Anglers who fish from boats and piers with heavy baits need a right-hand baitcasting reel: a revolving spool on top of the rod, wound by a crank. They free the spool with one thumb movement, cast or lower the bait under the thumb, re-engage and wind in. A running fish must be able to take line before it breaks. The reel must also brake adjustably against overruns, and sound a warning, which can be switched off, when an unattended line runs out.

It works in salt spray, is rinsed after use and greased each season. The owner opens it on deck to take out the spool, without tools and without loose pieces to drop.

The maker is a fishing-tackle metalware shop. It has no casting plant, and assembles by hand.

| Need | Target or limit |
|---|---|
| Volume | 20,000 a year |
| Factory cost | 45 euros at most |
| Line | at least 450 m of 0.35 mm, breaking at 100 N; it must not get behind the spool |
| Retrieve, full spool | at least 0.55 m per crank turn |
| Hand force, winding against 35 N | 75 N at most |
| Pull at which line is given | settable from 15 to 35 N; drive survives 50 N |
| Crank running back | 45° at most |
| Thumb control | rests only at free or engaged; 15 N at most to move; survives a 50 N push |
| Height above the rod seat, crank aside | 80 mm at most |
| Mass without line | 700 g at most |
| Rod seat (given) | round, 18 to 22 mm; takes a foot 60 to 66 mm long |

# The design

**What the line asks of spool and gears**

At 70 % fill, 450 m of 0.35 mm line needs 62 cm³. A spool with a 15.5 mm arbor and 48 mm flanges, 49 mm apart at their edges, holds about 77 cm³, or some 550 m.

A full spool takes in π × 48 = 151 mm a turn, so 0.55 m needs a ratio of at least 3.65. The hand sets the other end. On a 57 mm crank with 10 % lost in friction, 75 N against a 35 N line allows 4.6. I take 45 teeth to 11, which is 4.09. A 45 mm crank would need 85 N.

At 50 N of line the crank's axis carries 50 × 0.024 × 4.09 = 4.9 N·m. That figure sizes the drag, the ratchet and the main gear.

**A frame without castings**

A cast frame is ruled out by the shop, and one cut from solid would be mostly chips. I use two blanked brass rings, 75 mm across and 1.5 mm thick, held 58 mm apart by two turned pillars and a pressed foot. The front stays open for the thumb to lay the line. A travelling line guide would need its own screw, carriage and gearing, which the cost aim discourages.

With the foot below the rings, the thumb lever's grip would stand about 83 mm above the seat. I put the foot between the rings, which then reach down on either side of the rod, and the height falls to about 71 mm. The foot is 63 mm long and its tongues are hollowed to a 10 mm radius toward their tips.

The spool's rims run in the ring holes with a radial gap of 0.15 mm. At 0.2 mm, all the locating play to one side would open 0.3 mm, and the shaft's bending at 100 N about 0.1 mm more, enough for a 0.35 mm line. At 0.15 mm the gap is 2 × 0.15 = 0.3 mm with the rim against its ring, which leaves 0.05 mm for the tolerances of hole and rim.

**Freeing the spool**

Swinging the main gear out of mesh would disturb the tooth spacing and make the teeth find each other again. Instead the pinion slides along the spool shaft. Its slotted end grips two flats on the shaft for 1.7 mm. The lever turns an eccentric, which drives a cam slide; ramps lift a yoke by 2.7 mm, and the yoke draws the pinion off the flats. After 0.1 mm of play the pinion clears them by 0.9 mm, or by only 0.2 mm when the casting brake is eased so far that the spool drifts 0.7 mm, up to the mechanism plate. 4.5 mm of its teeth stay in mesh. The spool and its shaft then turn without the gears, on two 4 × 9 × 4 mm ball bearings.

A toggle spring holds the lever at either end, and slots in the cam slide stop it against two posts.

The shaft is hardened stainless 420. If the line breaks at the right flange, the right bearing takes 68 N, 26 mm from the step to the 4 mm journal. That gives about 280 MPa, too much for soft stainless.

**Giving line before it breaks**

A drag on the spool would need only a quarter of the torque, but it would have to be released for each cast. On the crank's axis it keeps its setting, and the star that sets it lies beside the crank hand.

One friction face of 8.8 mm mean radius would need 4.9 / (0.14 × 0.0088) = 4 kN of clamp. I stack four faces with radii adding up to 33.5 mm, which brings it to about 1050 N. The linings are greased phenolic laminate.

Four disc springs in series give 1.4 mm of stroke, or 1.9 turns of the M8 × 0.75 thread. One spring would go from nothing to full drag in half a turn. At 600 N of clamp the line pulls off at about 29 N.

**Holding the crank**

A twelve-tooth ratchet lets the crank run back 30°, plus about 5° of play in its flats. At 4.9 N·m the pawl takes 4.9 / 0.00935 = 525 N. On a step of 1.65 × 1.5 mm that is 212 MPa. Both are hardened stainless, which bears over 1000 MPa.

**Gear teeth**

The pinion is hardened stainless; its 11 teeth have a profile shift of +0.4 against undercutting. The wheel is brass, which hobs quickly. At 50 N of line the tooth force is 312 N. Over a 7.1 mm face at module 0.7, with a form factor of 0.4, the root sees about 157 MPa, against a yield of at least 200 MPa in drawn bar.

**Casting and the running line**

A knurled cap presses bronze pads on the shaft's ends for steady friction. Two acetal blocks slide out, each along its own pin, and rub a drum as the spool speeds up. From plain pins they could slide off once the spool is out, so each pin has a 2.1 mm head. It sinks into the block, which reaches the drum with 0.2 mm to spare for wear. A chamfer at the drum's mouth pushes the blocks back in when the reel is closed. For the warning, a button slides a spring tongue into a twelve-tooth wheel on the shaft.

**Opening it on deck**

Three knurled screws free the whole right side, and the spool lifts out. A retainer on each screw's waisted shank keeps it in the plate.

**Making 20,000 a year**

- Frame rings, steel washers, ratchet, pawl and star are blanked, so their holes keep clear of edges and each has one thickness.
- The side plates are drawn from 1 mm aluminium, pierced afterwards, faced at the rim and anodised. Drawing asks for rounded corners and a sloped gear housing.
- Posts, bosses and the left bearing's cup are turned or headed, with tails for staking; this saves screws and hand work. The brake pins are headed and knurled.
- The spool is turned from 6061 aluminium with dished ends to save mass.
- Grip, yoke, brake blocks and knob core are moulded, with draft. The knob's rubber is moulded round its core.
- Bearings, disc springs, clips, dowel and grooved pins, the O-ring and standard screws are bought.

**Order of assembly**

Pillars, foot and rings come first, then the rivet, the posts and the locating pin. The left plate goes on with its bearing and clicker, and the spool goes in. The mechanism plate is built up with clutch, ratchet, gear and drag stack, then closed by the right plate and fixed to the frame. The right bearing, O-ring and cap follow. The disc springs are 16 mm across and can't pass the collar's 12.1 mm bush, so they go in from outside after the plate. Star, spacer, crank, nut and lock plate finish the reel.

**Check against the brief**

- Line capacity: met, about 550 m.
- Line behind the spool: met at the drawn sizes only, with a gap of 0.3 mm against a 0.35 mm line. The tolerances of hole and rim must be set to add less than 0.05 mm; this, and rubbing in casts and under hard pulls, are to be tested.
- Retrieve: met, 0.62 m.
- Hand force: met by calculation, 60 N before friction and about 67 N with it.
- Slipping pull: met on a full spool, from nothing to about 63 N with the springs flat. Near the bare arbor a 35 N setting rises to 35 × 48 / 15.5 = 108 N, so giving line before it breaks is missed there. The arbor must grow well past 48 × 35 / 100 = 16.8 mm, for which the spare capacity leaves room.
- Drive at 50 N: met at the gear's roots and the pawl. The drive post and its staked seat are still to be worked out. The brass flanks may bed in under long winding at this load; to be tested.
- Crank running back: met, about 35°.
- Thumb control: force estimated at 5 to 8 N with the toggle. Resting only at its ends is missed: friction can leave it standing near mid-swing. The toggle must give way to a spring that pulls toward engaged throughout, and a catch at free; their forces are to be worked out, and tested against the 15 N. A 50 N push is expected to bend the lever until its grip touches the side plate, and it isn't shown to spring back. The stress at its pivot must be worked out, and thicker or harder sheet taken if it yields; then to be tested.
- Height: met, about 71 mm.
- Mass: met, about 600 g.
- Rod seat: length met, 63 mm; fit on 18 and 22 mm seats to be tested.
- Opening without tools: met. No loose pieces: met, since the screws stay in the plate and the brake blocks on their headed pins.
- Overrun braking, warning sound and salt: to be tested. Apart from the cap's O-ring, the reel has no seals and relies on grease and rinsing. The spool, still bare aluminium on a stainless shaft, must be anodised.
- Cost: not costed, so the 45 euros aren't shown; pieces and hand work must be priced before release. Blanked and drawn metal, staked joints, the brass wheel and the missing line guide serve it.

The foot is the main weak spot. Its web must leave room for the spool, and I estimate that winding against 35 N with no hand on the reel brings the tongue roots to their yield, and their sharp corners beyond it, so winding in this way is missed. First samples must be tried this way. The foot needs thicker sheet, added toward the rod, and rounded corners; the thickness must be worked out for this load and adds some mass and height. The clicker's leaf works near its fatigue limit and needs a life test. Only the friction of its loaded tips keeps the toggle spring down on its seat, so its successor's hold needs a test too. The lever must be thrown back by hand, because the crank doesn't re-engage the spool.

The model that follows doesn't yet show the new lever spring, its catch, the new foot, the thicker arbor and the spool's anodising. Each answers a need in your brief, so all five hold up its release.

design.py (build123d, millimetres) builds the pieces and their assembly, and ends with product, the parts list, where each made piece names the folder of its shop programs. Its other words: bodies: what moves as one, the first standing still; joins: how the copies of a body hold; joints: a tree, each at 0 in the pose drawn; flexible: thin and springy; stops: copies that meet at the end of a range; loops: pins that close a linkage; couples: gears, screws, belts and cables; followers: pushed along until they touch; plucks: bent aside at the tip; springs: their two ends; order: each copy with the way it comes from, and how far; show: about six seconds of the product at work; stands: false if it is held, hung or bolted down; mounted: what a wall, door or bench holds; along: threaded on before the wire is fixed; pushed: stays until it is moved on; bends: pressed aside as the other moves; carries: the load of its use; yearly: how many are made in a year; spec: the ratings, loads, sizes and flows of such a product. Part 1 of 2:

FILE: design.py
"""Round baitcasting reel with star drag, free-spool lever and power crank."""
from math import acos, atan2, cos, degrees, dist, hypot, pi, radians, sin, tan

from build123d import *

# Most pieces have z along the spool axis. In the reel, x points to the rod's tip, y away from the rod, z to the crank.


def polar(r, angle, centre=(0, 0)):
    return centre[0] + r * cos(radians(angle)), centre[1] + r * sin(radians(angle))


# Frame: the open kind, on which the thumb lays the line
RING_D, SHEET, HALF = 75, 1.5, 29  # HALF: from the middle to each ring
PILLAR_D, SPIGOT_D, PILLAR_R, RIVET_D = 6, 4.5, 33.3, 2
SCREWS = [polar(PILLAR_R, a) for a in (180, 60, -60)]  # two pillars and the foot's front posts
PILLARS, RIVETS = SCREWS[:2], [polar(PILLAR_R, -120), SCREWS[2]]
SCREW_THREAD, SCREW_TAP, THUMB_THREAD, THUMB_TAP = (2.5, 0.45), 7, (3, 0.5), 10.5
STUB_D, POST_SEAT, PILOT_D, PILOT_H = SPIGOT_D - 0.1, 3.6, 3.4, 0.7  # the posts that carry and centre the plates
DRAW = 0.1  # the posts end so much short, so that the screws clamp skirts and rings on the pillars' shoulders
FOOT_TOP, FOOT_RISE, FOOT_T, FOOT_L, TAB_W, TAB_BEND, SEAT_D = -25.8, 1.8, 1.8, 63, 5.6, 1.5, 20  # foot for reel seats of 18 to 22
RIVET_GRIP, LOCATOR_D, STAKE_H, STAKE_LIP, STAKE_PLAY = SHEET + FOOT_T, 3.5, 0.6, 0.7, 0.05
RIDGES = 0.08  # straight knurls on press seats and the ridges of grooved pins are drawn as a plain swell
# Side plates
PLATE_D, WALL, EDGE_R, LEFT_DEPTH, RIGHT_DEPTH = 74.5, 1, 1.8, 10, 14.5
HOUSING_H, HOUSING_SLOPE, HOUSING_SMALL, HOUSING_BIG, HOUSING_FRONT = 5.2, 30, 12.7, 19.5, 33
Z_RING = HALF + SHEET
Z_MECH = Z_RING + SHEET
Z_LEFT, Z_FACE = -Z_RING - LEFT_DEPTH, Z_MECH + RIGHT_DEPTH
Z_HOUSING, ROOM = Z_FACE + HOUSING_H, RIGHT_DEPTH - WALL
THUMB_D, THUMB_NECK, THUMB_H, THUMB_SLOT, THUMB_SLOT_DEPTH = 6.8, 1.2, 6.6, 1, 1.5
THUMB_SHANK, THUMB_BITE, THUMB_WAIST, THUMB_ROOM, RETAINER_T = 11, 4.5, 2.3, (3.1, 4.9), 0.3  # captive: the thread backs out into a room in its post
Z_STUB_LEFT, Z_STUB_RIGHT = Z_LEFT + WALL + DRAW, Z_FACE - WALL - DRAW - RETAINER_T
KNURL_PITCH, KNURL_DEPTH, THUMB_ROWS, THUMB_TEETH, CAP_ROWS, CAP_TEETH = 1, 0.28, 7, 18, 10, 40
# Gears: 45 to 11, 4.1 : 1
MODULE, GEAR_TEETH, PINION_TEETH, GEAR_SHIFT, PINION_SHIFT, BACKLASH = 0.7, 45, 11, -0.1, 0.4, 0.04
SPOOL, RATIO, CENTRES = (-3, 0), GEAR_TEETH / PINION_TEETH, MODULE * ((GEAR_TEETH + PINION_TEETH) / 2 + GEAR_SHIFT + PINION_SHIFT)
DRIVE = (SPOOL[0] + CENTRES, 0)
# Spool
SPOOL_D, RIM_GAP, FLANGE_D, ARBOR_D, FLANGE_Z, SPOOL_END, DISH_Z, DISH_D = 51, 0.15, 48, 15.5, 24.7, 29.8, 23.5, 12
SHAFT_D, JOURNAL_D, BEARING_D, BEARING_W = 8, 4, 9, 4  # ball bearings 684
SHAFT_GROUND, SHAFT_TIGHT, JOURNAL_GROUND, BOSS_BORE, CUP_BORE = SHAFT_D - 0.01, SHAFT_D + 0.025, JOURNAL_D - 0.01, BEARING_D - 0.01, BEARING_D + 0.01  # fits
SHAFT_LEFT, SHAFT_RIGHT, Z_STOP, Z_TIGHT, STOP_BORE = -35.5, 30.3, -20.5, 14, 5.3  # the spool is pressed on up to Z_STOP
DOG_FLATS, DOG_GRIP, Z_DOG = 4.3, 1.7, 28.3  # two flats on the shaft's shoulder take the pinion's slot
PIN_D, Z_BRAKE_PIN = 1.5, 26.6  # cross pins
DRUM_D, DRUM_HUB, DRUM_H, DRUM_WEB, BLOCK_D, BLOCK_L = 22, 11.2, 4.8, 1.2, 3.5, 3.5  # centrifugal brake
BRAKE_HEAD_D, BRAKE_HEAD, BLOCK_SEAT = 2.1, (10, 10.5), 2.4  # the pins' heads lie between these radii and stop the blocks at their counterbores' floors
PAD_D, PAD_T, CUSHION_T, CUSHION_SQUEEZE, CUP_D, CUP_H, CUP_SPIGOT, CUP_SEAT = 7, 0.5, 1.5, 0.25, 16, 8.5, 11.5, 5.2
SNAP_WIRE, Z_SNAP = 0.8, CUP_SEAT - BEARING_W  # a wire ring keeps the left bearing in its cup
BOSS_SPIGOT, BOSS_H, BOSS_FLANGE, BOSS_GROOVE, BOSS_NOSE, CAP_THREAD, CAP_PITCH = 9.5, 6.5, 1.5, 1.2, (8.2, -3.7), 13, 0.5
CAP_D, CAP_H, CAP_LIP, CAP_GAP = 16.2, 8, 0.8, 1
CAP_DEPTH, CAP_MOUTH, CAP_SKIRT, CAP_TAP, PAD_SEAT = 6.8, 13.65, 2.2, 6, 0.3
PAD_TIGHT = PAD_D + 0.08  # the right pad is pressed onto the floor of the cap's bored seat, the left one slides in its cup
Z_CAP, Z_CUSHION = Z_HOUSING + CAP_GAP, Z_LEFT - CUP_H + 1
Z_PAD_LEFT, Z_PAD_RIGHT = Z_CUSHION + CUSHION_T - CUSHION_SQUEEZE + PAD_T, Z_CAP + CAP_DEPTH + PAD_SEAT - PAD_T
# Clicker
CLICK, CLICK_TRAVEL, CLICK_REACH, CLICK_D, CLICK_FLATS, CLICK_BEND, WAVE_T = (26, 6), 3, 1.1, 5, 3.6, 1.6, 0.6
LEAF_T, LEAF_W, LEAF_H, LEAF_ROOT, FORK_L, DETENT, GUIDE_D, GUIDE_TAIL = 0.4, 4.5, 7.5, (3.5, 8.5), 16, 0.125, 3, 2.5
GUIDE = (CLICK[0] - FORK_L, CLICK[1])
WHEEL_D, WHEEL_H, WHEEL_TEETH, WHEEL_BORE = 14, 4, 12, 5
# Drive and drag
POST_D, POST_TAIL, POST_NECK, POST_HEAD, POST_FLANGE, SLEEVE_D, SLEEVE_FLATS, SLEEVE_FLANGE, KEEPER_X = 5, 6, 3, 1.2, 1, 11, 8.2, 1.2, 2.5
RATCHET_SEAT, RATCHET_FLATS, WASHER_BORE = 13, SLEEVE_D + 0.1, SLEEVE_D + 0.3
THREAD_D, THREAD_PITCH, CRANK_FLATS = 8, 0.75, 5
CLIP_GROOVE, CLIP_T = 3.2, 0.6  # DIN 6799 3.2
RATCHET_D, RATCHET_ROOT, RATCHET_TEETH, PAWL, PAWL_AT, PAWL_PIN, PAWL_TAIL, PAWL_ANCHOR = 20.4, 17, 12, (7, 17.5), 60, 4, 5, (9.5, 24)
GEAR_H, GEAR_WEB, WASHER_D, FIBRE_T, STEEL_T, EAR_W, EAR_R = 8.3, 2.3, 24, 1, 1.2, 3, 13.5
PRESSER_H, TUBE_D, SHIM_T = 2.6, 12, 0.5
DISCS, DISC_D, DISC_FREE, DISC_H, DISC_T = 4, 16, 1.25, 1.1, 0.9  # the disc springs are set to some 600 N, a drag of 30 N
HUB_D, HUB_TAIL, HUB_FLATS, HUB_THREAD, COLLAR_SPIGOT, COLLAR_BUSH = 16, 11.5, 10, (-4.5, 2), 16, 3.6
Z_SLEEVE = Z_MECH + POST_FLANGE
Z_RATCHET = Z_SLEEVE + SLEEVE_FLANGE
Z_GEAR = Z_RATCHET + SHEET + FIBRE_T
Z_STACK = [Z_GEAR + GEAR_WEB + k * (FIBRE_T + STEEL_T) for k in range(4)]
Z_KEEPER = Z_STACK[2] - STEEL_T / 2  # inside the eared washer, clear of the corners that drive the keyed washers
# Free spool: the lever is thrown out and back by hand
YOKE, POST_SPAN, YOKE_POST_D, YOKE_POST_TAIL = (-2, 0), 43, 4.5, 3
YOKE_POSTS = [(YOKE[0], side * POST_SPAN / 2) for side in (1, -1)]
SLIDE_T, LIFT, RAMP_RUN, LIFTERS, LIFTER_W, YOKE_H, YOKE_T = 1.2, 2.7, 5.5, (9.6, -14.8), 3, 4.6, 1.5
LIFTER_H = YOKE_H - YOKE_T - 0.1
PINION_HEAD, PINION_HEAD_H, PINION_WAIST, PINION_NECK, PINION_FACE, PINION_H, COUPLING = 8.8, 4, 7.4, 6.2, 16.4, 22.7, (DOG_FLATS + 0.3, DOG_GRIP + 0.5)
PINION_BORE = JOURNAL_D + 0.4  # the pinion runs in drum and boss, and the shaft passes through it without touching
Z_YOKE, Z_PINION = Z_MECH + SLIDE_T, SHAFT_RIGHT - DOG_GRIP
THROW, CAM_PIN_D, CAM_PIN_L, ECCENTRIC_D, ECCENTRIC_STUB, ECCENTRIC_NECK, ECCENTRIC_FLAT = 4.5, 2.5, 8, 16, 3, 4.2, (3.6, 135)
TOGGLE_ARM, TOGGLE_SPAN, TOGGLE_AT, TOGGLE_WIRE = 6.5, 16, 250, 1.4
TOGGLE_TOP, TOGGLE_SEAT = 10.1, 2.7  # above the mechanism plate: the spring's upper leg, and the floor of the eccentric's blind hole on which its tip stands
SPRING_D, SPRING_WIRE, SPRING_L = 5.8, 0.4, ROOM - SLIDE_T - YOKE_H
# Lever
PIVOT, LEVER_L, LEVER_AT, SWING, JOGGLE, JOGGLE_AT, JOGGLE_ANGLE = (-17, 18.7), 20, 88, 88, 1.5, 5.4, 30
LEVER_SHAFT, LEVER_FLATS, GRIP_D, GRIP_L, STUD_D, STUD_TAIL, STUD_FLANGE = 6, 4, 8.2, 9, 4, 2.8, 1.2
Z_LEVER = Z_FACE + 0.5
TRAVEL = 2 * THROW * sin(radians(SWING / 2))
CAM_PIN, TOGGLE_EYE, TOGGLE_ANCHOR = polar(THROW, -SWING / 2, PIVOT), polar(TOGGLE_ARM, TOGGLE_AT - SWING / 2, PIVOT), polar(TOGGLE_SPAN, TOGGLE_AT, PIVOT)
# Star and crank
STAR_R, STAR_T, STAR_ARMS, STAR_AT, Z_STAR = 34.5, 2.5, 5, 32, 65.8
CRANK_R, CRANK_AT, ARM_T, ARM_HUB, ARM_END, ARM_TAIL, Z_ARM, SPACER_T = 57, -20.5, 2.5, 10.3, 5.8, 5.5, 72.5, 2.5
NUT_AF, NUT_HEX, NUT_D, NUT_H, LOCK_R, LOCK_AT = 12, 3.6, 10.6, 8.9, 13.4, 198
NUT_DEPTH, NUT_TAP = 7.9, 6.7
Z_CRANK = Z_ARM + ARM_T
Z_HUB = Z_STAR + HUB_THREAD[0]
Z_SLEEVE_END, Z_THREAD, Z_DISCS = Z_CRANK + 5.5, Z_HUB - 2.5, Z_HUB - SHIM_T - DISCS * DISC_H
# Knob
KNOB_L, KNOB_D, KNOB_FLATS, KNOB_Z, NECK_D, SPINDLE_FLANGE, LID_L, LID_W = 54, 32, 24.6, 35.5, 14, 1.6, 24, 11.4
SPINDLE_D, SPINDLE_L, SPINDLE_THREAD, SPINDLE_TAP, SOCKET_D, LID_Z, BEAD, BEAD_H = 6, 30, (4, 0.7), 7.2, 8.8, KNOB_Z + 10.3, 0.45, 0.9
GATE_X = LID_L / 2 - 0.2  # the cap's bead stops short of its ends, so that the gate's vestige stands free in the rubber's groove
SPINDLE_TOP = SPINDLE_FLANGE + SPINDLE_L + 0.4
LEAN, KNOB_AT = -3.7, 7
BASE = (Align.CENTER, Align.CENTER, Align.MIN)


def profile(*points):
    """A sketch through corners (x, y) or (x, y, radius)."""
    with BuildSketch() as s:
        Polygon(*[p[:2] for p in points], align=None)
        for x, y, r in [p for p in points if len(p) == 3]:
            fillet(s.vertices().sort_by_distance((x, y, 0))[0], r)
    return s.sketch


def link(r0, r1, length):
    """Two circles along x and their tangents."""
    a = degrees(acos((r0 - r1) / length))
    with BuildSketch() as s:
        with BuildLine():
            near = ThreePointArc(polar(r0, a), (-r0, 0), polar(r0, -a))
            far = ThreePointArc(polar(r1, -a, (length, 0)), (length + r1, 0), polar(r1, a, (length, 0)))
            Line(near @ 1, far @ 0)
            Line(far @ 1, near @ 0)
        make_face()
    return s.sketch


def double_d(d, across):
    with BuildSketch() as s:
        Circle(d / 2)
        Rectangle(d, across, mode=Mode.INTERSECT)
    return s.sketch


def involute(teeth, shift):
    """A spur gear's outline, with a tooth on +x."""
    pitch = MODULE * teeth / 2
    base, root, tip = pitch * cos(radians(20)), pitch - MODULE * (1.25 - shift), pitch + MODULE * (1 + shift)
    roll = lambda r: tan(acos(min(base / r, 1))) - acos(min(base / r, 1))
    thick = MODULE * (pi / 2 + 2 * shift * tan(radians(20))) - BACKLASH
    half = lambda r: degrees(thick / 2 / pitch + roll(pitch) - roll(r) + (r == root) * 0.2 * MODULE / root)  # flared at the root
    radii, step = [root + (tip - root) * k / 5 for k in range(6)], 360 / teeth
    with BuildSketch() as s:
        with BuildLine():
            for a in [k * step for k in range(teeth)]:
                up, down = [Spline(*[polar(r, a + side * half(r)) for r in radii]) for side in (-1, 1)]
                RadiusArc(up @ 1, down @ 1, -tip)
                RadiusArc(down @ 0, polar(root, a + step - half(root)), -root)
        make_face()
    return s.sketch


# Features, each added to the part that is being built
def rod(d, z0, z1, mode=Mode.ADD):
    with Locations((0, 0, min(z0, z1))):
        Cylinder(d / 2, abs(z1 - z0), align=BASE, mode=mode)


def bore(d, z0, z1):
    rod(d, z0, z1, Mode.SUBTRACT)


def holes(d, *places):
    with Locations(*places):
        Cylinder(d / 2, 100, mode=Mode.SUBTRACT)


def tapped(d, pitch, z, depth):
    """A blind thread from z; depth has the sign of its way."""
    bore(d, z, z + depth)
    bore(d - pitch, z, z + depth * (1 + 3 * pitch / abs(depth)))


def flats(across, z0, z1):
    with Locations(*[(0, side * (across / 2 + 1.5), z0) for side in (1, -1)]):
        Box(20, 3, z1 - z0, align=BASE, mode=Mode.SUBTRACT)


def rim(d, z):
    return edges().filter_by(GeomType.CIRCLE).filter_by(lambda e: abs(e.radius - d / 2) + abs(e.arc_center.Z - z) < 1e-4)


def staked(d, z, through):
    """A tail from the shoulder at z through a sheet, and the head that is rolled over it."""
    end = z + through * (1 + STAKE_H / abs(through))
    rod(d, z, z + through)
    rod(d + 2 * STAKE_LIP, z + through, end)
    fillet(rim(d + 2 * STAKE_LIP, end), 0.4)


def turned(*points, mode=Mode.ADD):
    revolve(Plane.XZ * profile(*points), Axis.Z, mode=mode)


def knurl(d, z0, rows, teeth, cut):
    """A band of diamond points, each row half a pitch above the last."""
    def node(i, j):
        return *polar(d / 2 - KNURL_DEPTH * ((i + j) % 2), 180 * i / teeth), z0 + j * KNURL_PITCH / 2

    if not cut:
        return rod(d, z0, node(0, rows)[2])
    points = [(i, j) for j in range(rows + 1) for i in range(j % 2, 2 * teeth, 2)]
    flanks = [[node(i, j), node(i + a, j), node(i, j + b)] for i, j in points for a in (1, -1) for b in (1, -1) if 0 <= j + b <= rows]
    ends = [[node(i, j) for i in range(2 * teeth)] for j in (0, rows)]
    add(Solid(Shell([Face(Wire.make_polygon(corners)) for corners in flanks + ends])).fix(), clean=False)


# Frame
def make_frame_ring():
    with BuildPart() as p:
        rod(RING_D, 0, SHEET)
        holes(SPOOL_D + 2 * RIM_GAP, SPOOL)
        holes(SPIGOT_D, *PILLARS)
        holes(RIVET_D + 0.1, RIVETS[0])
        holes(POST_SEAT, RIVETS[1])
    return p.part


def pilot_end(z, way):
    """A post's shoulder at z carries a pilot for the plate's hole, and the plate screw."""
    top = z + way * PILOT_H
    rod(PILOT_D, z, top)
    chamfer(rim(PILOT_D, top), 0.1)
    tapped(*SCREW_THREAD, top, -way * SCREW_TAP)


def thumb_end(z):
    chamfer(rim(STUB_D, z), 0.1)
    tapped(*THUMB_THREAD, z, -THUMB_TAP)
    bore(THUMB_ROOM[0], z, z - THUMB_ROOM[1])


def make_pillar():
    seat = (SPIGOT_D + RIDGES) / 2
    with BuildPart() as p:
        rod(PILLAR_D, -HALF, HALF)
        turned((0, 0), (seat, 0), (seat, Z_RING - 0.3), (STUB_D / 2, Z_RING), (0, Z_RING))  # knurled press seats
        mirror(about=Plane.XY)
        rod(STUB_D, Z_STUB_LEFT, Z_STUB_RIGHT)  # carries the side plates
        pilot_end(Z_STUB_LEFT, -1)
        thumb_end(Z_STUB_RIGHT)
    return p.part


def foot_section(x, width, drop, radius, thick):
    """A cut across the foot's tongue, hollow to the radius."""
    sag = width**2 / 8 / radius if radius else 0
    with BuildSketch(Plane.YZ.offset(x)) as s:
        with BuildLine():
            top, under = [Spline((-width / 2, z - sag), (0, z), (width / 2, z - sag)) for z in (-drop, -drop - thick)]
            Line(top @ 0, under @ 0)
            Line(top @ 1, under @ 1)
        make_face()
    return s.sketch


def make_foot(untrimmed=0):
    """Cross plate and foot in one pressing; z is up from the rod, y along the spool."""
    x, z, root, middle, knee = RIVETS[1][0], RIVETS[1][1] - FOOT_TOP, 16, 9, HALF - 4
    inner, outer = x - TAB_W / 2, x + TAB_W / 2
    with BuildPart() as p:
        with BuildSketch(Plane.YZ):
            top, under = [[(0, -t), (middle + 1, -t, 15), (knee - 1, FOOT_RISE - t, 15), (HALF - t, FOOT_RISE - t, TAB_BEND + FOOT_T - t), (HALF - t, z - TAB_W)] for t in (0, FOOT_T)]
            add(profile(*top, *under[::-1]))
        extrude(amount=outer + untrimmed)
        with BuildSketch():
            add(profile((0, 0), (root, 0), (root, middle), (outer, knee), (outer, HALF), (inner, HALF), (inner, knee - 2, 4), (7, 12, 5), (0, 12)))
            if untrimmed:
                offset(amount=untrimmed, kind=Kind.INTERSECTION)
        extrude(amount=20, both=True, mode=Mode.INTERSECT)
        with BuildSketch(Plane.XZ), Locations((x, z)):
            Rectangle(2 * TAB_W, 2 * TAB_W, align=(Align.CENTER, Align.MAX))
            Circle(TAB_W / 2 + untrimmed, mode=Mode.SUBTRACT)
            Circle(RIVET_D / 2 + 0.05)
        extrude(amount=-HALF, mode=Mode.SUBTRACT)
        mirror(about=Plane.XZ)
        # The tongues are coined thinner toward their tips
        cuts = [(root, 2 * middle, 0, 0, FOOT_T), (20, 16, 0.4, 24, FOOT_T), (25, 14, 1, SEAT_D / 2, 1.7), (FOOT_L / 2, 10.5, 1.3, SEAT_D / 2, 1.5)]
        loft([foot_section(x, width + 2 * untrimmed, *form) for x, width, *form in cuts])
        mirror(about=Plane.YZ)
    return p.part


def foot_post(length):
    """A post that rivets the foot to a ring; its seat is knurled into the ring against the screw's torque."""
    seat = (POST_SEAT + RIDGES) / 2
    rod(STUB_D, 0, length)
    turned((0, 0), (seat, 0), (seat, 0.3 - SHEET), (seat - 0.1, 0.1 - SHEET), (0, 0.1 - SHEET))
    staked(RIVET_D, 0, -RIVET_GRIP)


def make_left_post():
    with BuildPart() as p:
        foot_post(-Z_STUB_LEFT - Z_RING)
        pilot_end(-Z_STUB_LEFT - Z_RING, 1)
    return p.part


def make_right_post():
    with BuildPart() as p:
        foot_post(Z_STUB_RIGHT - Z_RING)
        thumb_end(Z_STUB_RIGHT - Z_RING)
    return p.part


def make_locating_pin():
    top = Z_FACE - Z_RING + 1.2
    with BuildPart() as p:
        rod(LOCATOR_D, 0, top)
        fillet(rim(LOCATOR_D, top), 1.1)
        staked(RIVET_D, 0, -RIVET_GRIP)
    return p.part


# Side plates
def plate_form(depth, inset=0, housing=False):
    """The outside of a drawn side plate, or with inset its inside."""
    top = depth - inset
    with BuildPart() as p:
        rod(PLATE_D - 2 * inset, 0, top)
        if housing:
            for z in (0, HOUSING_H):
                less = inset * tan(radians(45 - HOUSING_SLOPE / 2)) + z * tan(radians(HOUSING_SLOPE))
                with BuildSketch(Plane.XY.offset(top + z)) as s:
                    with Locations(SPOOL):
                        add(link(HOUSING_SMALL - less, HOUSING_BIG - less, CENTRES))
                    Circle(HOUSING_FRONT - less, mode=Mode.INTERSECT)
                    fillet(s.vertices().filter_by(lambda v: abs(hypot(v.X, v.Y) - HOUSING_FRONT + less) < 1e-4 and abs(v.Y) > 1), 14 - less)
            loft(ruled=True)
            fillet(p.edges().group_by(Axis.Z)[-1], 3 - inset)
            fillet(p.faces().filter_by(Plane.XY).sort_by(Axis.Z)[1].inner_wires()[0].edges(), 1.8 + inset)
        fillet(rim(PLATE_D - 2 * inset, top), EDGE_R - inset)
    return p.part


def make_right_plate():
    with BuildPart() as p:
        add(plate_form(RIGHT_DEPTH, housing=True))
        add(plate_form(RIGHT_DEPTH, WALL, True), mode=Mode.SUBTRACT)
        for d, *places in RIGHT_HOLES:
            holes(d, *places)
    return p.part


def click_slot():
    with BuildSketch() as s:
        with Locations((CLICK[0] - CLICK_TRAVEL / 2, -CLICK[1])):
            SlotCenterToCenter(CLICK_TRAVEL, CLICK_D)
            Rectangle(20, CLICK_FLATS + 0.2, mode=Mode.INTERSECT)
    return s.sketch


def make_left_plate():
    with BuildPart() as p:
        add(plate_form(LEFT_DEPTH))
        add(plate_form(LEFT_DEPTH, WALL), mode=Mode.SUBTRACT)
        for d, *places in LEFT_HOLES:
            holes(d, *places)
        extrude(click_slot(), LEFT_DEPTH, mode=Mode.SUBTRACT)
    return p.part


LEFT_HOLES = [(PILOT_D + 0.1, *SCREWS), (CUP_SPIGOT + STAKE_PLAY, SPOOL), (GUIDE_TAIL + STAKE_PLAY, (GUIDE[0], -GUIDE[1]))]

RIGHT_HOLES = [(3.2, *SCREWS), (PILOT_D + 0.1, *YOKE_POSTS), (LOCATOR_D + 0.2, RIVETS[0]), (LEVER_SHAFT + 0.2, PIVOT),
               (BOSS_SPIGOT + STAKE_PLAY, SPOOL), (COLLAR_SPIGOT + STAKE_PLAY, DRIVE)]

def make_thumbscrew(cut=True):
    r = THUMB_D / 2 - KNURL_DEPTH - 0.07
    with BuildPart() as p:
        turned((0, 0), (r - 0.6, 0), (r - 0.6, THUMB_NECK), (r, THUMB_NECK), (r, THUMB_H - 0.7, 0.5), (1, THUMB_H, 4), (0, THUMB_H))
        rod(THUMB_WAIST, 0, -THUMB_SHANK)
        rod(THUMB_THREAD[0], THUMB_BITE - THUMB_SHANK, -THUMB_SHANK)
        chamfer(rim(THUMB_THREAD[0], -THUMB_SHANK), 0.4)
        if cut:
            with Locations((0, 0, THUMB_H)):
                Box(2 * THUMB_D, THUMB_SLOT, 2 * THUMB_SLOT_DEPTH, mode=Mode.SUBTRACT)
        knurl(THUMB_D, THUMB_NECK, THUMB_ROWS, THUMB_TEETH, cut)
    return p.part


# Spool and its bearings
def make_spool():
    r, flange = SPOOL_D / 2, FLANGE_D / 2
    with BuildPart() as p:
        turned((STOP_BORE / 2, 0), (ARBOR_D / 2, 0), (ARBOR_D / 2, 20.2, 3), (12.4, 23.3, 2.5), (flange, FLANGE_Z, 0.3), (r, HALF), (r, SPOOL_END),
               (r - 1.1, SPOOL_END), (flange - 0.9, FLANGE_Z + 1.3, 0.6), (12.4, 24.9), (DISH_D / 2, DISH_Z), (STOP_BORE / 2, DISH_Z))  # dished ends
        mirror(about=Plane.XY)
        bore(SHAFT_D, Z_STOP, DISH_Z)
    return p.part


def make_spool_shaft(cut=True, stock=0):
    seat, journal = SHAFT_GROUND + stock, JOURNAL_GROUND + stock
    with BuildPart() as p:
        rod(seat, Z_STOP, SHAFT_RIGHT)
        rod(WHEEL_BORE + RIDGES, SHAFT_LEFT, 0)  # knurled for the click wheel
        chamfer(rim(seat, Z_STOP), 0.65 + stock / 2)
        chamfer(rim(WHEEL_BORE + RIDGES, SHAFT_LEFT), 0.2)
        rod(journal, Z_PAD_LEFT, Z_PAD_RIGHT)
        chamfer(rim(journal, Z_PAD_LEFT) + rim(journal, Z_PAD_RIGHT), 0.6 + stock / 2)
        if cut:
            rod(SHAFT_TIGHT, Z_TIGHT, SHAFT_RIGHT)  # press seat of the spool
            flats(DOG_FLATS, Z_DOG, SHAFT_RIGHT)
            holes(PIN_D, Location((0, 0, Z_BRAKE_PIN), (0, 90, 0)))
    return p.part


def make_brake_drum():  # also the bush of the pinion's head
    with BuildPart() as p:
        rod(DRUM_D + 2, -DRUM_H, 0)
        staked(DRUM_HUB, 0, SHEET)
        bore(DRUM_D, -DRUM_H, -DRUM_WEB)
        chamfer(rim(DRUM_D, -DRUM_H), 0.4)  # leads the blocks in
        holes(PINION_HEAD + 0.1, (0, 0))
    return p.part


def make_brake_pin():  # from the spool's axis outward
    with BuildPart() as p:
        rod(PIN_D, 0.2, BRAKE_HEAD[1])
        chamfer(rim(PIN_D, 0.2), PIN_D / 10)
        rod(PIN_D + RIDGES, 0.7, 3.5)  # knurled for the shaft
        rod(BRAKE_HEAD_D, *BRAKE_HEAD)
    return p.part


def make_brake_block():
    with BuildPart() as p:
        Cone(BLOCK_D / 2, BLOCK_D / 2 - 0.04, BLOCK_L, align=BASE)
        holes(PIN_D + 0.2, (0, 0))
        bore(BRAKE_HEAD_D + 0.3, BLOCK_SEAT, BLOCK_L)  # the pin's head sinks in
    return p.part


def make_bearing_cup():
    with BuildPart() as p:
        rod(CUP_D, 0, CUP_H)
        fillet(rim(CUP_D, CUP_H), 2)
        staked(CUP_SPIGOT, 0, -WALL)
        bore(CUP_BORE, -2, CUP_SEAT)  # a slip fit, well clear of the staked end
        bore(BEARING_D + 0.25, -2, Z_SNAP)
        bore(BEARING_D + SNAP_WIRE, Z_SNAP - SNAP_WIRE - 0.05, Z_SNAP)
        bore(PAD_D + 0.2, 0, CUP_H - 1)
    return p.part


def make_bearing_boss():  # also the bush of the pinion's tail
    with BuildPart() as p:
        rod(CAP_THREAD, 0, BOSS_FLANGE)
        rod(CAP_THREAD - 1, 0, BOSS_H)  # floor of the O-ring's groove
        rod(CAP_THREAD, BOSS_FLANGE + BOSS_GROOVE, BOSS_H)
        chamfer(rim(CAP_THREAD, BOSS_H), 0.4)
        staked(BOSS_SPIGOT, 0, -WALL)
        rod(*BOSS_NOSE, 0)
        holes(PINION_NECK + 0.1, (0, 0))
        bore(7.6, BOSS_H - BEARING_W - 0.3, BOSS_H)  # the shoulder meets the outer ring only
        bore(BOSS_BORE, BOSS_H - BEARING_W, BOSS_H)
    return p.part


def make_tension_cap(cut=True):
    r = CAP_D / 2 - KNURL_DEPTH - 0.07
    with BuildPart() as p:
        turned((0, 0), (r, 0), (r, CAP_H - 0.5, 0.6), (2, CAP_H, 10), (0, CAP_H))
        knurl(CAP_D, CAP_LIP, CAP_ROWS, CAP_TEETH, cut)
        turned((0, 0), (CAP_MOUTH / 2 + 0.2, 0), (CAP_MOUTH / 2, 0.3), (CAP_MOUTH / 2, CAP_SKIRT), (0, CAP_SKIRT), mode=Mode.SUBTRACT)  # rides on the O-ring
        bore(CAP_THREAD, 0, CAP_TAP)
        bore(CAP_THREAD - CAP_PITCH, 0, CAP_DEPTH)
        bore(PAD_D, 0, CAP_DEPTH + PAD_SEAT)
    return p.part


def washer(d, hole, t):
    with BuildPart() as p:
        rod(d, 0, t)
        if hole:
            holes(hole, (0, 0))
    return p.part


def make_thrust_pad():
    return washer(PAD_TIGHT, 0, PAD_T)


def make_pad_cushion():  # at its free thickness; the pad squeezes it
    return washer(PAD_D - 1, 0, CUSHION_T)


# Clicker
def make_click_wheel():
    step = 360 / WHEEL_TEETH
    with BuildPart() as p:
        with BuildSketch():
            add(profile(*[(*polar(r, k * step + a), 0.4) for k in range(WHEEL_TEETH) for r, a in ((WHEEL_D / 2 + 0.3, 0), (WHEEL_D / 2 - 1.7, step / 2))]))
        extrude(amount=WHEEL_H - 0.5)
        Cone(4.6, 4.5, WHEEL_H, align=BASE)
        holes(WHEEL_BORE, (0, 0))
    return p.part


CLICK_GROOVE = WALL + WAVE_T + LEAF_T


def make_click_button(milled=True):
    with BuildPart() as p:
        rod(11, -3, 0)
        fillet(rim(11, -3), 1.5)
        rod(CLIP_GROOVE, 0, CLICK_GROOVE + 1.6)
        rod(CLICK_D, 0, CLICK_GROOVE)
        rod(CLICK_D, CLICK_GROOVE + CLIP_T + 0.05, CLICK_GROOVE + 1.6)
        if milled:
            flats(CLICK_FLATS, 0, 5)
    return p.part


LEAF_L = CLICK[0] - SPOOL[0] - CLICK_TRAVEL - WHEEL_D / 2 + CLICK_REACH
LEAF_FOLD = -CLICK[1] + LEAF_T / 2 + CLICK_BEND


def tongue_base():
    """It lies under the button's clip. Its fork straddles the stud, which keeps it from turning and snaps into a notch at on and off."""
    (front, back), tip, side = LEAF_ROOT, -FORK_L - 2, GUIDE_D / 2 + 1.3
    with BuildSketch() as s:
        add(profile((back, LEAF_FOLD), (back, 0, 1), (4, 4.5, 2), (-3.5, 4.5, 2), (-6, side, 2), (tip, side, 0.6), (tip, -side, 0.6), (-6, -side, 2), (-4.5, -3.6, 2), (front, -3.6), (front, LEAF_FOLD)))
        add(double_d(CLICK_D + 0.1, CLICK_FLATS + 0.1), mode=Mode.SUBTRACT)
        with Locations((-FORK_L, 0)):
            SlotOverall(2 * (FORK_L - 4.5), GUIDE_D - 2 * DETENT, mode=Mode.SUBTRACT)
        with Locations((-FORK_L, 0), (CLICK_TRAVEL - FORK_L, 0)):
            Circle(GUIDE_D / 2 + 0.02, mode=Mode.SUBTRACT)
    return s.sketch


def tongue_leaf():
    """The upright, from the end of its bend."""
    (front, back), top = LEAF_ROOT, LEAF_H - LEAF_T - CLICK_BEND
    return profile((front, 0), (back, 0), (back, top, 1), (-LEAF_L, top), (-LEAF_L, top - LEAF_W), (front, top - LEAF_W, 0.9))


def make_click_tongue():
    z = LEAF_T + CLICK_BEND
    with BuildPart() as p:
        extrude(tongue_base(), LEAF_T, dir=(0, 0, 1))
        with BuildSketch(Plane.XZ.offset(-LEAF_FOLD)), Locations((LEAF_ROOT[0], 0)):
            Rectangle(LEAF_ROOT[1] - LEAF_ROOT[0], LEAF_T, align=Align.MIN)
        revolve(axis=Axis((0, LEAF_FOLD, z), (-1, 0, 0)), revolution_arc=90)
        extrude(Plane.XZ.offset(CLICK_BEND - LEAF_FOLD) * Pos(0, z) * tongue_leaf(), LEAF_T, dir=(0, -1, 0))
    return p.part


def make_click_stud():
    with BuildPart() as p:
        rod(5, 0, WAVE_T)
        rod(GUIDE_D, 0, 2.4)
        chamfer(rim(GUIDE_D, 2.4), 0.4)
        staked(GUIDE_TAIL, 0, -WALL)
    return p.part


# Mechanism plate and free spool
def make_mechanism_plate():
    with BuildPart() as p:
        rod(RING_D - 0.2, 0, SHEET)
        holes(STUB_D + 0.1, *SCREWS)
        holes(LOCATOR_D + 0.2, RIVETS[0])
        holes(DRUM_HUB + STAKE_PLAY, SPOOL)
        holes(POST_TAIL + STAKE_PLAY, DRIVE)
        holes(YOKE_POST_TAIL + STAKE_PLAY, *YOKE_POSTS)
        holes(PAWL_TAIL + 0.1, PAWL)
        holes(ECCENTRIC_STUB + 0.2, PIVOT)
        holes(TOGGLE_WIRE + 0.1, TOGGLE_ANCHOR)
        holes(1.2, PAWL_ANCHOR)
    return p.part


def make_yoke_post():
    with BuildPart() as p:
        rod(YOKE_POST_D, 0, ROOM)
        staked(YOKE_POST_TAIL, 0, -SHEET)
        pilot_end(ROOM, 1)
    return p.part


LIFTER_ROOTS = (LIFTERS[0] + SLIDE_T, LIFTERS[1] - 2 * SLIDE_T)


def slide_outline():
    """The flat of the cam slide, without its lifters."""
    end, arm, back, fork = POST_SPAN / 2 + 4.3, 4.3, PIVOT[0] - YOKE[0] + 2.3, CAM_PIN[1]
    top, bottom = LIFTER_ROOTS[0] + 0.5, LIFTER_ROOTS[1] - 0.5
    with BuildSketch() as s:
        add(profile((arm, top, 0.6), (arm, end, 3), (-arm, end, 3), (back, fork + 5.5, 1), (back, 9.5, 1), (back - 4, 7, 2), (back - 4, -4, 5),
                    (-11, bottom - 4, 5), (-arm, -end - TRAVEL, 3), (arm, -end - TRAVEL, 3), (arm, bottom, 0.6), (-5, bottom, 1), (-7.8, -9, 5), (-7.8, 2.7, 5), (-3, 7.5, 2), (-3, top, 0.6)))
        with Locations(*[(0, y - TRAVEL / 2) for _, y in YOKE_POSTS]):
            SlotCenterToCenter(TRAVEL - 0.2, YOKE_POST_D + 0.2, rotation=90, mode=Mode.SUBTRACT)  # its ends stop the lever
        with Locations((back, fork)):
            SlotOverall(8, CAM_PIN_D + 0.2, mode=Mode.SUBTRACT)
    return s.sketch


def make_cam_slide():
    with BuildPart() as p:
        extrude(slide_outline(), SLIDE_T, dir=(0, 0, 1))
        for root, way in zip(LIFTER_ROOTS, (-1, 1)):
            y0, y1, y2, top = root - way, root + way * SLIDE_T, root + way * 2 * SLIDE_T, SLIDE_T + LIFTER_H
            with BuildSketch(Plane.YZ):
                add(profile((y0, 0), (y2, 0, 2 * SLIDE_T), (y2, top), (y1, top), (y1, SLIDE_T, SLIDE_T), (y0, SLIDE_T)))
            extrude(amount=LIFTER_W / 2, both=True)
    return p.part


def make_yoke():
    under, fork, front, back = YOKE_H - YOKE_T, SPOOL[0] - YOKE[0], 1.8, -7.6
    with BuildPart() as p:
        with BuildSketch(Plane.XY.offset(under)):
            add(profile((front, -POST_SPAN / 2), (front, POST_SPAN / 2), (-2.8, POST_SPAN / 2), (back, 13, 3), (back, -13, 3), (-2.8, -POST_SPAN / 2)))
        extrude(amount=YOKE_T)
        with BuildSketch():  # the fork fills the pinion's groove
            add(profile((front - 0.2, -5.3), (front - 0.2, 5.3), (back + 1.3, 5.3, 5), (back + 1.3, -5.3, 5)))
        extrude(amount=under, taper=-1)
        with BuildSketch(), Locations((fork + 3, 0)):
            SlotCenterToCenter(6, PINION_NECK + 0.4)
        extrude(amount=YOKE_H, taper=0.5, mode=Mode.SUBTRACT)
        with BuildSketch(Plane.YZ.offset(back)):  # a rib from ramp to ramp
            add(profile((-12, under), (-7, 0.5), (7, 0.5), (12, under)))
        extrude(amount=2.2)
        with Locations(*[(0, y) for _, y in YOKE_POSTS]):
            Cone(3.6, 3.7, YOKE_H, align=BASE)
        with BuildSketch(Plane.YZ):
            for y in LIFTERS:  # ramps, each with a level end
                add(profile((y + 0.1, under), (y + 0.1 + RAMP_RUN, LIFTER_H - LIFT), (y + TRAVEL + 0.6, LIFTER_H - LIFT), (y + TRAVEL + 0.7, under)))
        extrude(amount=1.1, both=True)
        holes(YOKE_POST_D + 0.25, *[(0, y) for _, y in YOKE_POSTS])
    return p.part


PINION_GROOVE = [Z_YOKE - Z_PINION + z for z in (-0.1, YOKE_H + 0.1)]


def make_pinion(cut=True):
    groove, teeth = PINION_GROOVE
    with BuildPart() as p:
        rod(PINION_HEAD, 0, PINION_HEAD_H)
        rod(PINION_WAIST, 0, groove)
        rod(PINION_NECK, groove, PINION_H)
        chamfer(rim(PINION_NECK, PINION_H), 0.2)
        if cut:
            extrude(Pos(0, 0, teeth) * involute(PINION_TEETH, PINION_SHIFT), PINION_FACE - teeth)
            Box(10, COUPLING[0], 2 * COUPLING[1], mode=Mode.SUBTRACT)  # takes the shaft's flats
        else:
            rod(MODULE * (PINION_TEETH + 2 + 2 * PINION_SHIFT), teeth, PINION_FACE)
        holes(PINION_BORE, (0, 0))
    return p.part


def make_eccentric(cut=True):
    seat = Z_LEVER - Z_MECH
    with BuildPart() as p:
        rod(ECCENTRIC_STUB, -SHEET + 0.1, 0)
        rod(ECCENTRIC_NECK, 0, ECCENTRIC_BODY[0])
        rod(ECCENTRIC_D, *ECCENTRIC_BODY)
        rod(LEVER_SHAFT, ECCENTRIC_BODY[1], seat + SHEET - 0.1)
        rod(*ECCENTRIC_COLLAR)  # lies under the side plate
        tapped(*SCREW_THREAD, seat + SHEET - 0.1, -SCREW_TAP)
        if cut:
            flats(LEVER_FLATS, seat, seat + SHEET)
            with PolarLocations(ECCENTRIC_FLAT[0], 1, ECCENTRIC_FLAT[1]):  # room for the toggle spring
                Box(10, 20, ECCENTRIC_BODY[1], align=(Align.MIN, Align.CENTER, Align.MIN), mode=Mode.SUBTRACT)
            for (d, place), floor in zip(ECCENTRIC_HOLES, (ECCENTRIC_BODY[0], TOGGLE_SEAT)):
                with Locations(place):
                    bore(d, floor, ECCENTRIC_BODY[1])
    return p.part


ECCENTRIC_BODY, ECCENTRIC_COLLAR = (SLIDE_T + 0.25, CAM_PIN_L + 0.2), (8, ROOM - 2, ROOM - 0.25)  # the cam pin is pressed in flush with the body
ECCENTRIC_HOLES = [(CAM_PIN_D - 0.015, polar(THROW, -SWING / 2 - LEVER_AT + 90)), (TOGGLE_WIRE + 0.1, polar(TOGGLE_ARM, TOGGLE_AT - SWING / 2 - LEVER_AT + 90))]


def make_yoke_spring():
    return washer(SPRING_D, SPRING_D - 2 * SPRING_WIRE, SPRING_L)


def hairpin(wire, radius, coil, start, end, tips, turns, hand):
    """A torsion spring that is wound upward about coil: the corners of its legs, and the angle of its coils."""
    a0, a1 = [degrees(atan2(p[1] - coil[1], p[0] - coil[0]) + side * hand * acos(radius / dist(p[:2], coil))) for p, side in ((start, 1), (end, -1))]
    legs = [[(*p[:2], p[2] + tip), p, (*polar(radius, a, coil), p[2])] for p, a, tip in zip((start, end), (a0, a1), tips)]
    return dict(wire=wire, radius=radius, coil=coil, legs=legs, wrap=hand * (a1 - a0) % 360 + 360 * turns, bend=1.2 * wire, hand=hand)


def wire_spring(wire, radius, coil, legs, bend, **_):
    with BuildPart() as p:
        with Locations(coil):
            rod(2 * radius + wire + 0.02, legs[0][2][2] - wire / 2 - 0.01, legs[1][2][2] + wire / 2 + 0.01)
            bore(2 * radius - wire - 0.02, -10, 10)
        for leg in legs:
            with BuildLine() as path:
                FilletPolyline(*leg, radius=bend)
            with BuildSketch(Plane(leg[0], z_dir=Vector(leg[1]) - Vector(leg[0]))):
                Circle(wire / 2)
            sweep(path=path.wire())
    return p.part


TOGGLE = hairpin(TOGGLE_WIRE, 4.2, (-29, 9.2), (*TOGGLE_ANCHOR, 2.2), (*TOGGLE_EYE, TOGGLE_TOP), (-5.8, TOGGLE_SEAT - TOGGLE_TOP), 4, -1)  # 20 N at the ends, 32 over centre


def make_toggle_spring():
    return wire_spring(**TOGGLE)


# Lever
def lever_outline(length=LEVER_L):
    with BuildSketch() as s:
        add(link(4.4, 3.7, length))
        Circle(5.8)
        fillet(s.vertices().group_by(Axis.X)[-2], 4)
        add(double_d(LEVER_SHAFT + 0.1, LEVER_FLATS + 0.1), rotation=90, mode=Mode.SUBTRACT)
        with Locations((length, 0)):
            Circle(STUD_TAIL / 2 + 0.05, mode=Mode.SUBTRACT)
    return s.sketch


def make_lever():
    a, b, lag = JOGGLE_AT, JOGGLE_AT + JOGGLE / tan(radians(JOGGLE_ANGLE)), SHEET * tan(radians(JOGGLE_ANGLE / 2))
    with BuildPart() as p:
        with BuildSketch(Plane.XZ):
            add(profile((-10, 0), (a, 0, 2 * SHEET), (b, JOGGLE, SHEET), (30, JOGGLE), (30, JOGGLE + SHEET), (b - lag, JOGGLE + SHEET, 2 * SHEET), (a - lag, SHEET, SHEET), (-10, SHEET)))
        extrude(amount=10, both=True)
        extrude(lever_outline(), 5, both=True, mode=Mode.INTERSECT)
    return p.part


def make_grip_stud():
    end = -STUD_FLANGE - GRIP_L + 2.2
    with BuildPart() as p:
        rod(7.2, -STUD_FLANGE, 0)
        rod(STUD_D + RIDGES, end, 0)  # knurled for the grip
        chamfer(rim(STUD_D + RIDGES, end), 0.4)
        staked(STUD_TAIL, 0, SHEET)
    return p.part


def make_lever_grip():
    with BuildPart() as p:
        Cone(GRIP_D / 2, GRIP_D / 2 - 0.15, GRIP_L, align=BASE)
        fillet(p.edges().sort_by(Axis.Z)[-1], 1)
        bore(STUD_D, 0, GRIP_L - 2)
    return p.part


# Drive and drag
POST_GROOVE = (POST_NECK, Z_KEEPER - Z_MECH - PIN_D / 2 - 0.3, Z_KEEPER - Z_MECH + PIN_D / 2 + 0.3)  # the sleeve's keeper pin runs in it

PAWL_GROOVE = (CLIP_GROOVE, Z_RATCHET - Z_MECH + SHEET + 0.2, Z_RATCHET - Z_MECH + SHEET + 0.25 + CLIP_T)
SLEEVE_BORE = (POST_D + 0.15, POST_GROOVE[2] + POST_HEAD - POST_FLANGE + 0.6)

SLEEVE_FLAT_ZONES = [(RATCHET_FLATS, SLEEVE_FLANGE, SLEEVE_FLANGE + SHEET - 0.1), (SLEEVE_FLATS, Z_STACK[0] + 0.2 - Z_SLEEVE, Z_STACK[3] + 0.3 - Z_SLEEVE),
                     (CRANK_FLATS, Z_ARM - SPACER_T - Z_SLEEVE, Z_SLEEVE_END - Z_SLEEVE)]
KEEPER = Location((KEEPER_X, 0, Z_KEEPER - Z_SLEEVE), (90, 0, 0))


def make_drive_sleeve(milled=True):
    end = Z_SLEEVE_END - Z_SLEEVE
    with BuildPart() as p:
        rod(15.5, 0, SLEEVE_FLANGE)
        rod(RATCHET_SEAT - 0.1, 0, SLEEVE_FLAT_ZONES[0][2])
        rod(SLEEVE_D - 0.12, 0, SLEEVE_FLAT_ZONES[1][2])  # fully round under the main gear
        rod(THREAD_D, 0, end)
        chamfer(rim(THREAD_D, end), 0.5)
        bore(SLEEVE_BORE[0], 0, SLEEVE_BORE[1])
        if milled:
            holes(PIN_D, KEEPER)
            for zone in SLEEVE_FLAT_ZONES:
                flats(*zone)
    return p.part


def make_ratchet():
    step = 360 / RATCHET_TEETH
    with BuildPart() as p:
        with BuildSketch():
            add(profile(*[polar(r, PAWL_AT - CRANK_AT + k * step + a) for k in range(RATCHET_TEETH) for r, a in ((RATCHET_D / 2, -5), (RATCHET_D / 2, -1), (RATCHET_ROOT / 2, -1))]))
            add(double_d(RATCHET_SEAT + 0.1, RATCHET_FLATS + 0.2), mode=Mode.SUBTRACT)
        extrude(amount=SHEET)
    return p.part


def make_pawl():
    centre = (DRIVE[0] - PAWL[0], -PAWL[1])
    with BuildPart() as p:
        with BuildSketch():
            add(profile((-1, -3), (*polar(11.4, PAWL_AT + 32, centre), 8), polar(RATCHET_ROOT / 2 + 0.05, PAWL_AT, centre), polar(10.7, PAWL_AT, centre), (9, -2, 8), (1, 3)))
            Circle(4)
            Circle(PAWL_PIN / 2 + 0.1, mode=Mode.SUBTRACT)
        extrude(amount=SHEET)
    return p.part


def grooved_post(d, tail, flange, flange_h, groove, head):
    neck, low, high = groove
    with BuildPart() as p:
        rod(flange, 0, flange_h)
        rod(d, 0, high + head)
        bore(d, low, high)
        rod(neck, low, high)
        staked(tail, 0, -SHEET)
    return p.part


def make_drive_post():
    return grooved_post(POST_D, POST_TAIL, 9, POST_FLANGE, POST_GROOVE, POST_HEAD)


def make_pawl_post():
    return grooved_post(PAWL_PIN, PAWL_TAIL, 7, Z_RATCHET - Z_MECH, PAWL_GROOVE, 1.3)


PAWL_TIP = (PAWL[0] + 7.1, PAWL[1] - 0.52)  # where the spring bears on the pawl's back
PAWL_SPRING = hairpin(0.5, 4, PAWL, (*PAWL_ANCHOR, 0.4), (*PAWL_TIP, 1.8), (-1.8, 1.8), 1, 1)


def make_pawl_spring():
    return wire_spring(**PAWL_SPRING)


def make_main_gear(cut=True):
    with BuildPart() as p:
        if cut:
            extrude(involute(GEAR_TEETH, GEAR_SHIFT), GEAR_H)
            with BuildSketch(Plane.XY.offset(GEAR_WEB + FIBRE_T)):
                SlotOverall(2 * EAR_R, EAR_W, rotation=90)
            extrude(amount=GEAR_H, mode=Mode.SUBTRACT)
        else:
            rod(MODULE * (GEAR_TEETH + 2 + 2 * GEAR_SHIFT), 0, GEAR_H)
        bore(WASHER_D + 0.4, GEAR_WEB, GEAR_H)
        holes(SLEEVE_D, (0, 0))
    return p.part


def make_friction_washer():
    return washer(WASHER_D, WASHER_BORE, FIBRE_T)


def make_gear_washer():
    return washer(RATCHET_ROOT, WASHER_BORE, FIBRE_T)


def make_keyed_washer():
    with BuildPart() as p:
        rod(WASHER_D, 0, STEEL_T)
        extrude(double_d(SLEEVE_D + 0.1, SLEEVE_FLATS + 0.2), STEEL_T, mode=Mode.SUBTRACT)
    return p.part


def make_eared_washer():
    with BuildPart() as p:
        with BuildSketch():
            Circle(WASHER_D / 2)
            SlotOverall(2 * EAR_R - 0.3, EAR_W - 0.2, rotation=90)
        extrude(amount=STEEL_T)
        holes(WASHER_BORE, (0, 0))
    return p.part


def make_pressure_ring():  # its tube takes the springs' thrust to the washers, and is the crank's journal in the collar
    end = Z_DISCS - Z_STACK[3]
    with BuildPart() as p:
        rod(17, 0, PRESSER_H)
        rod(TUBE_D, 0, end)
        chamfer(rim(TUBE_D, end), 0.3)
        holes(THREAD_D + 0.1, (0, 0))
        bore(WASHER_BORE, 0, 1.2)  # clears the sleeve's step as the washers wear
    return p.part


def make_collar():
    with BuildPart() as p:
        turned((0, 0), (11.5, 0), (11.5, 1.4, 0.5), (10, 1.6), (9.2, 3), (9.2, 10.5, 0.6), (0, 10.5))
        staked(COLLAR_SPIGOT, 0, -WALL)
        holes(TUBE_D + 0.1, (0, 0))
        bore(DISC_D + 0.8, COLLAR_BUSH, 11)  # room for the disc springs and the star's hub
    return p.part


# Star and crank
def make_star():
    half = 180 / STAR_ARMS
    arm = [(*polar(9.6, -half), 3.6), (15.5, -2.3, 20), (28, -3.4, 20), (STAR_R, -2.2, 2.3), (STAR_R, 2.2, 2.3), (28, 3.4, 20), (15.5, 2.3, 20)]
    with BuildPart() as p:
        with BuildSketch():
            add(profile(*[(*polar(hypot(x, y), degrees(atan2(y, x)) + 2 * half * k), r) for k in range(STAR_ARMS) for x, y, r in arm]))
        extrude(amount=STAR_T)
        fillet(p.edges().group_by(Axis.Z)[-1], 0.4)
        extrude(double_d(HUB_TAIL + 0.1, HUB_FLATS + 0.1), STAR_T, mode=Mode.SUBTRACT)
    return p.part


def make_star_hub():  # the drag's nut
    end = HUB_THREAD[0]
    with BuildPart() as p:
        rod(HUB_D, end, 0)
        chamfer(rim(HUB_D, end), 0.3)
        staked(HUB_TAIL, 0, STAR_T)
        flats(HUB_FLATS, 0, STAR_T)
        holes(THREAD_D, (0, 0))
        bore(THREAD_D + 0.15, HUB_THREAD[1], 2 * STAR_T)
    return p.part


def make_crank_spacer():
    with BuildPart() as p:
        rod(18, 0, SPACER_T)
        extrude(double_d(THREAD_D + 0.1, CRANK_FLATS + 0.1), SPACER_T, mode=Mode.SUBTRACT)
    return p.part


def make_crank_arm():
    a = degrees(acos((ARM_HUB - ARM_END) / CRANK_R))
    with BuildPart() as p:
        with BuildSketch() as s:
            Circle(ARM_HUB)
            with PolarLocations(0, 2):  # each half leaves the hub on a tangent
                add(profile((0, -ARM_END), (CRANK_R, -ARM_END), polar(ARM_END, a, (CRANK_R, 0)), polar(ARM_HUB, a)))
            with PolarLocations(CRANK_R, 2):
                Circle(ARM_END)
            fillet(s.vertices().filter_by(lambda v: abs(abs(v.Y) - ARM_END) < 1e-4 and abs(v.X) < ARM_HUB), 5)
            add(double_d(THREAD_D + 0.1, CRANK_FLATS + 0.1), mode=Mode.SUBTRACT)
        extrude(amount=ARM_T)
        fillet(p.faces().sort_by(Axis.Z)[-1].outer_wire().edges(), 0.4)
        holes(ARM_TAIL + 0.1, (CRANK_R, 0), (-CRANK_R, 0))
        holes(2.5, polar(LOCK_R, LOCK_AT))
    return p.part


def make_counterweight():
    with BuildPart() as p:
        turned((0, 0), (9.4, 0, 1), (11.8, 4, 9), (10.2, 12, 20), (7.7, 16.3, 0.6), (2, 17, 12), (0, 17))
        staked(ARM_TAIL, 0, -ARM_T)
    return p.part


def make_cap_nut():
    with BuildPart() as p:
        with BuildSketch():
            RegularPolygon(NUT_AF / 2, 6, major_radius=False)
        extrude(amount=NUT_H)
        add(nut_form(), mode=Mode.INTERSECT)
    return p.part


def nut_form():
    r, corner = NUT_D / 2, NUT_AF / 2 + 1
    with BuildPart() as p:
        turned((0, 0), (corner, 0), (corner, NUT_HEX - 0.8), (r, NUT_HEX, 0.5), (r, NUT_H - 0.5, 0.7), (1.5, NUT_H, 8), (0, NUT_H))
        bore(THREAD_D, 0, NUT_TAP)
        bore(THREAD_D - THREAD_PITCH, 0, NUT_DEPTH)
    return p.part


def make_lock_plate():
    with BuildPart() as p:
        with BuildSketch():
            add(link(9, 4.4, LOCK_R))
            with PolarLocations(0, 2, angular_range=60):  # twelve points for the nut's corners
                RegularPolygon(NUT_AF / 2 + 0.1, 6, major_radius=False, mode=Mode.SUBTRACT)
        extrude(amount=SHEET)
        fillet(p.faces().sort_by(Axis.Z)[-1].outer_wire().edges(), 0.4)
        holes(2.8, (LOCK_R, 0))
    return p.part


def knob_egg():
    """The knob's head: a spindle along x, with blunt ends."""
    with BuildPart() as p:
        with BuildSketch(Plane.XZ.shift_origin((0, 0, KNOB_Z))):
            add(profile((-KNOB_L / 2, 0), (KNOB_L / 2, 0), (KNOB_L / 2, -6.5, 6.5), (0, -KNOB_D / 2 - 3.1, 28), (-KNOB_L / 2, -6.5, 6.5)))
        revolve(axis=Axis((0, 0, KNOB_Z), (1, 0, 0)))
    return p.part


def lid_outline(gap=0):
    x, y = LID_L / 2 - gap, LID_W / 2 - gap
    return profile((x, 2.6 - y, 2), (x, y - 2.6, 2), (0, y + 0.8, 34), (-x, y - 2.6, 2), (-x, 2.6 - y, 2), (0, -y - 0.8, 34))


def knob_form():
    """The outside of the knob: head, two finger flats and neck."""
    with BuildPart() as p:
        add(knob_egg())
        Box(100, KNOB_FLATS, 200, mode=Mode.INTERSECT)
        fillet(p.faces().filter_by(Plane.XZ).edges(), 4)
        turned((0, 0), (NECK_D / 2, 0, 1), (NECK_D / 2 - 0.9, 13, 30), (NECK_D / 2 + 0.4, 22), (0, 22))
    return p.part


def make_knob_core():
    r, step = SPINDLE_D / 2 + 0.1, SPINDLE_L - 4
    with BuildPart() as p:
        turned((r, 0), (4.6, 0), (4.9, step), (5.7, step + 3), (5.9, LID_Z), (SOCKET_D / 2, LID_Z), (SOCKET_D / 2 - 0.2, SPINDLE_L), (r, SPINDLE_L))
        with BuildSketch(Plane.XY.offset(LID_Z)), GridLocations(15, 0, 2, 1):  # two wings key it in the rubber
            Rectangle(5, 2)
        extrude(amount=-14, taper=1)
    return p.part


def lid_seat(height=10):
    with BuildPart() as p:
        extrude(Pos(0, 0, LID_Z) * lid_outline(), height, dir=(0, 0, 1))
        extrude(Pos(0, 0, LID_Z) * lid_outline(-BEAD - 0.1), BEAD_H + 0.1, dir=(0, 0, 1))  # groove for the cap's bead
    return p.part


def make_knob():
    with BuildPart() as p:
        add(knob_form())
        add(lid_seat(), mode=Mode.SUBTRACT)
        add(make_knob_core(), mode=Mode.SUBTRACT)
        bore(SOCKET_D + 0.2, 0, LID_Z)
    return p.part


def lid_hollow():
    with BuildPart() as p:
        with BuildSketch():
            SlotOverall(18, 7.5)
        extrude(amount=3, taper=10)
        fillet(p.edges().group_by(Axis.Z)[-1], 1)
    return p.part
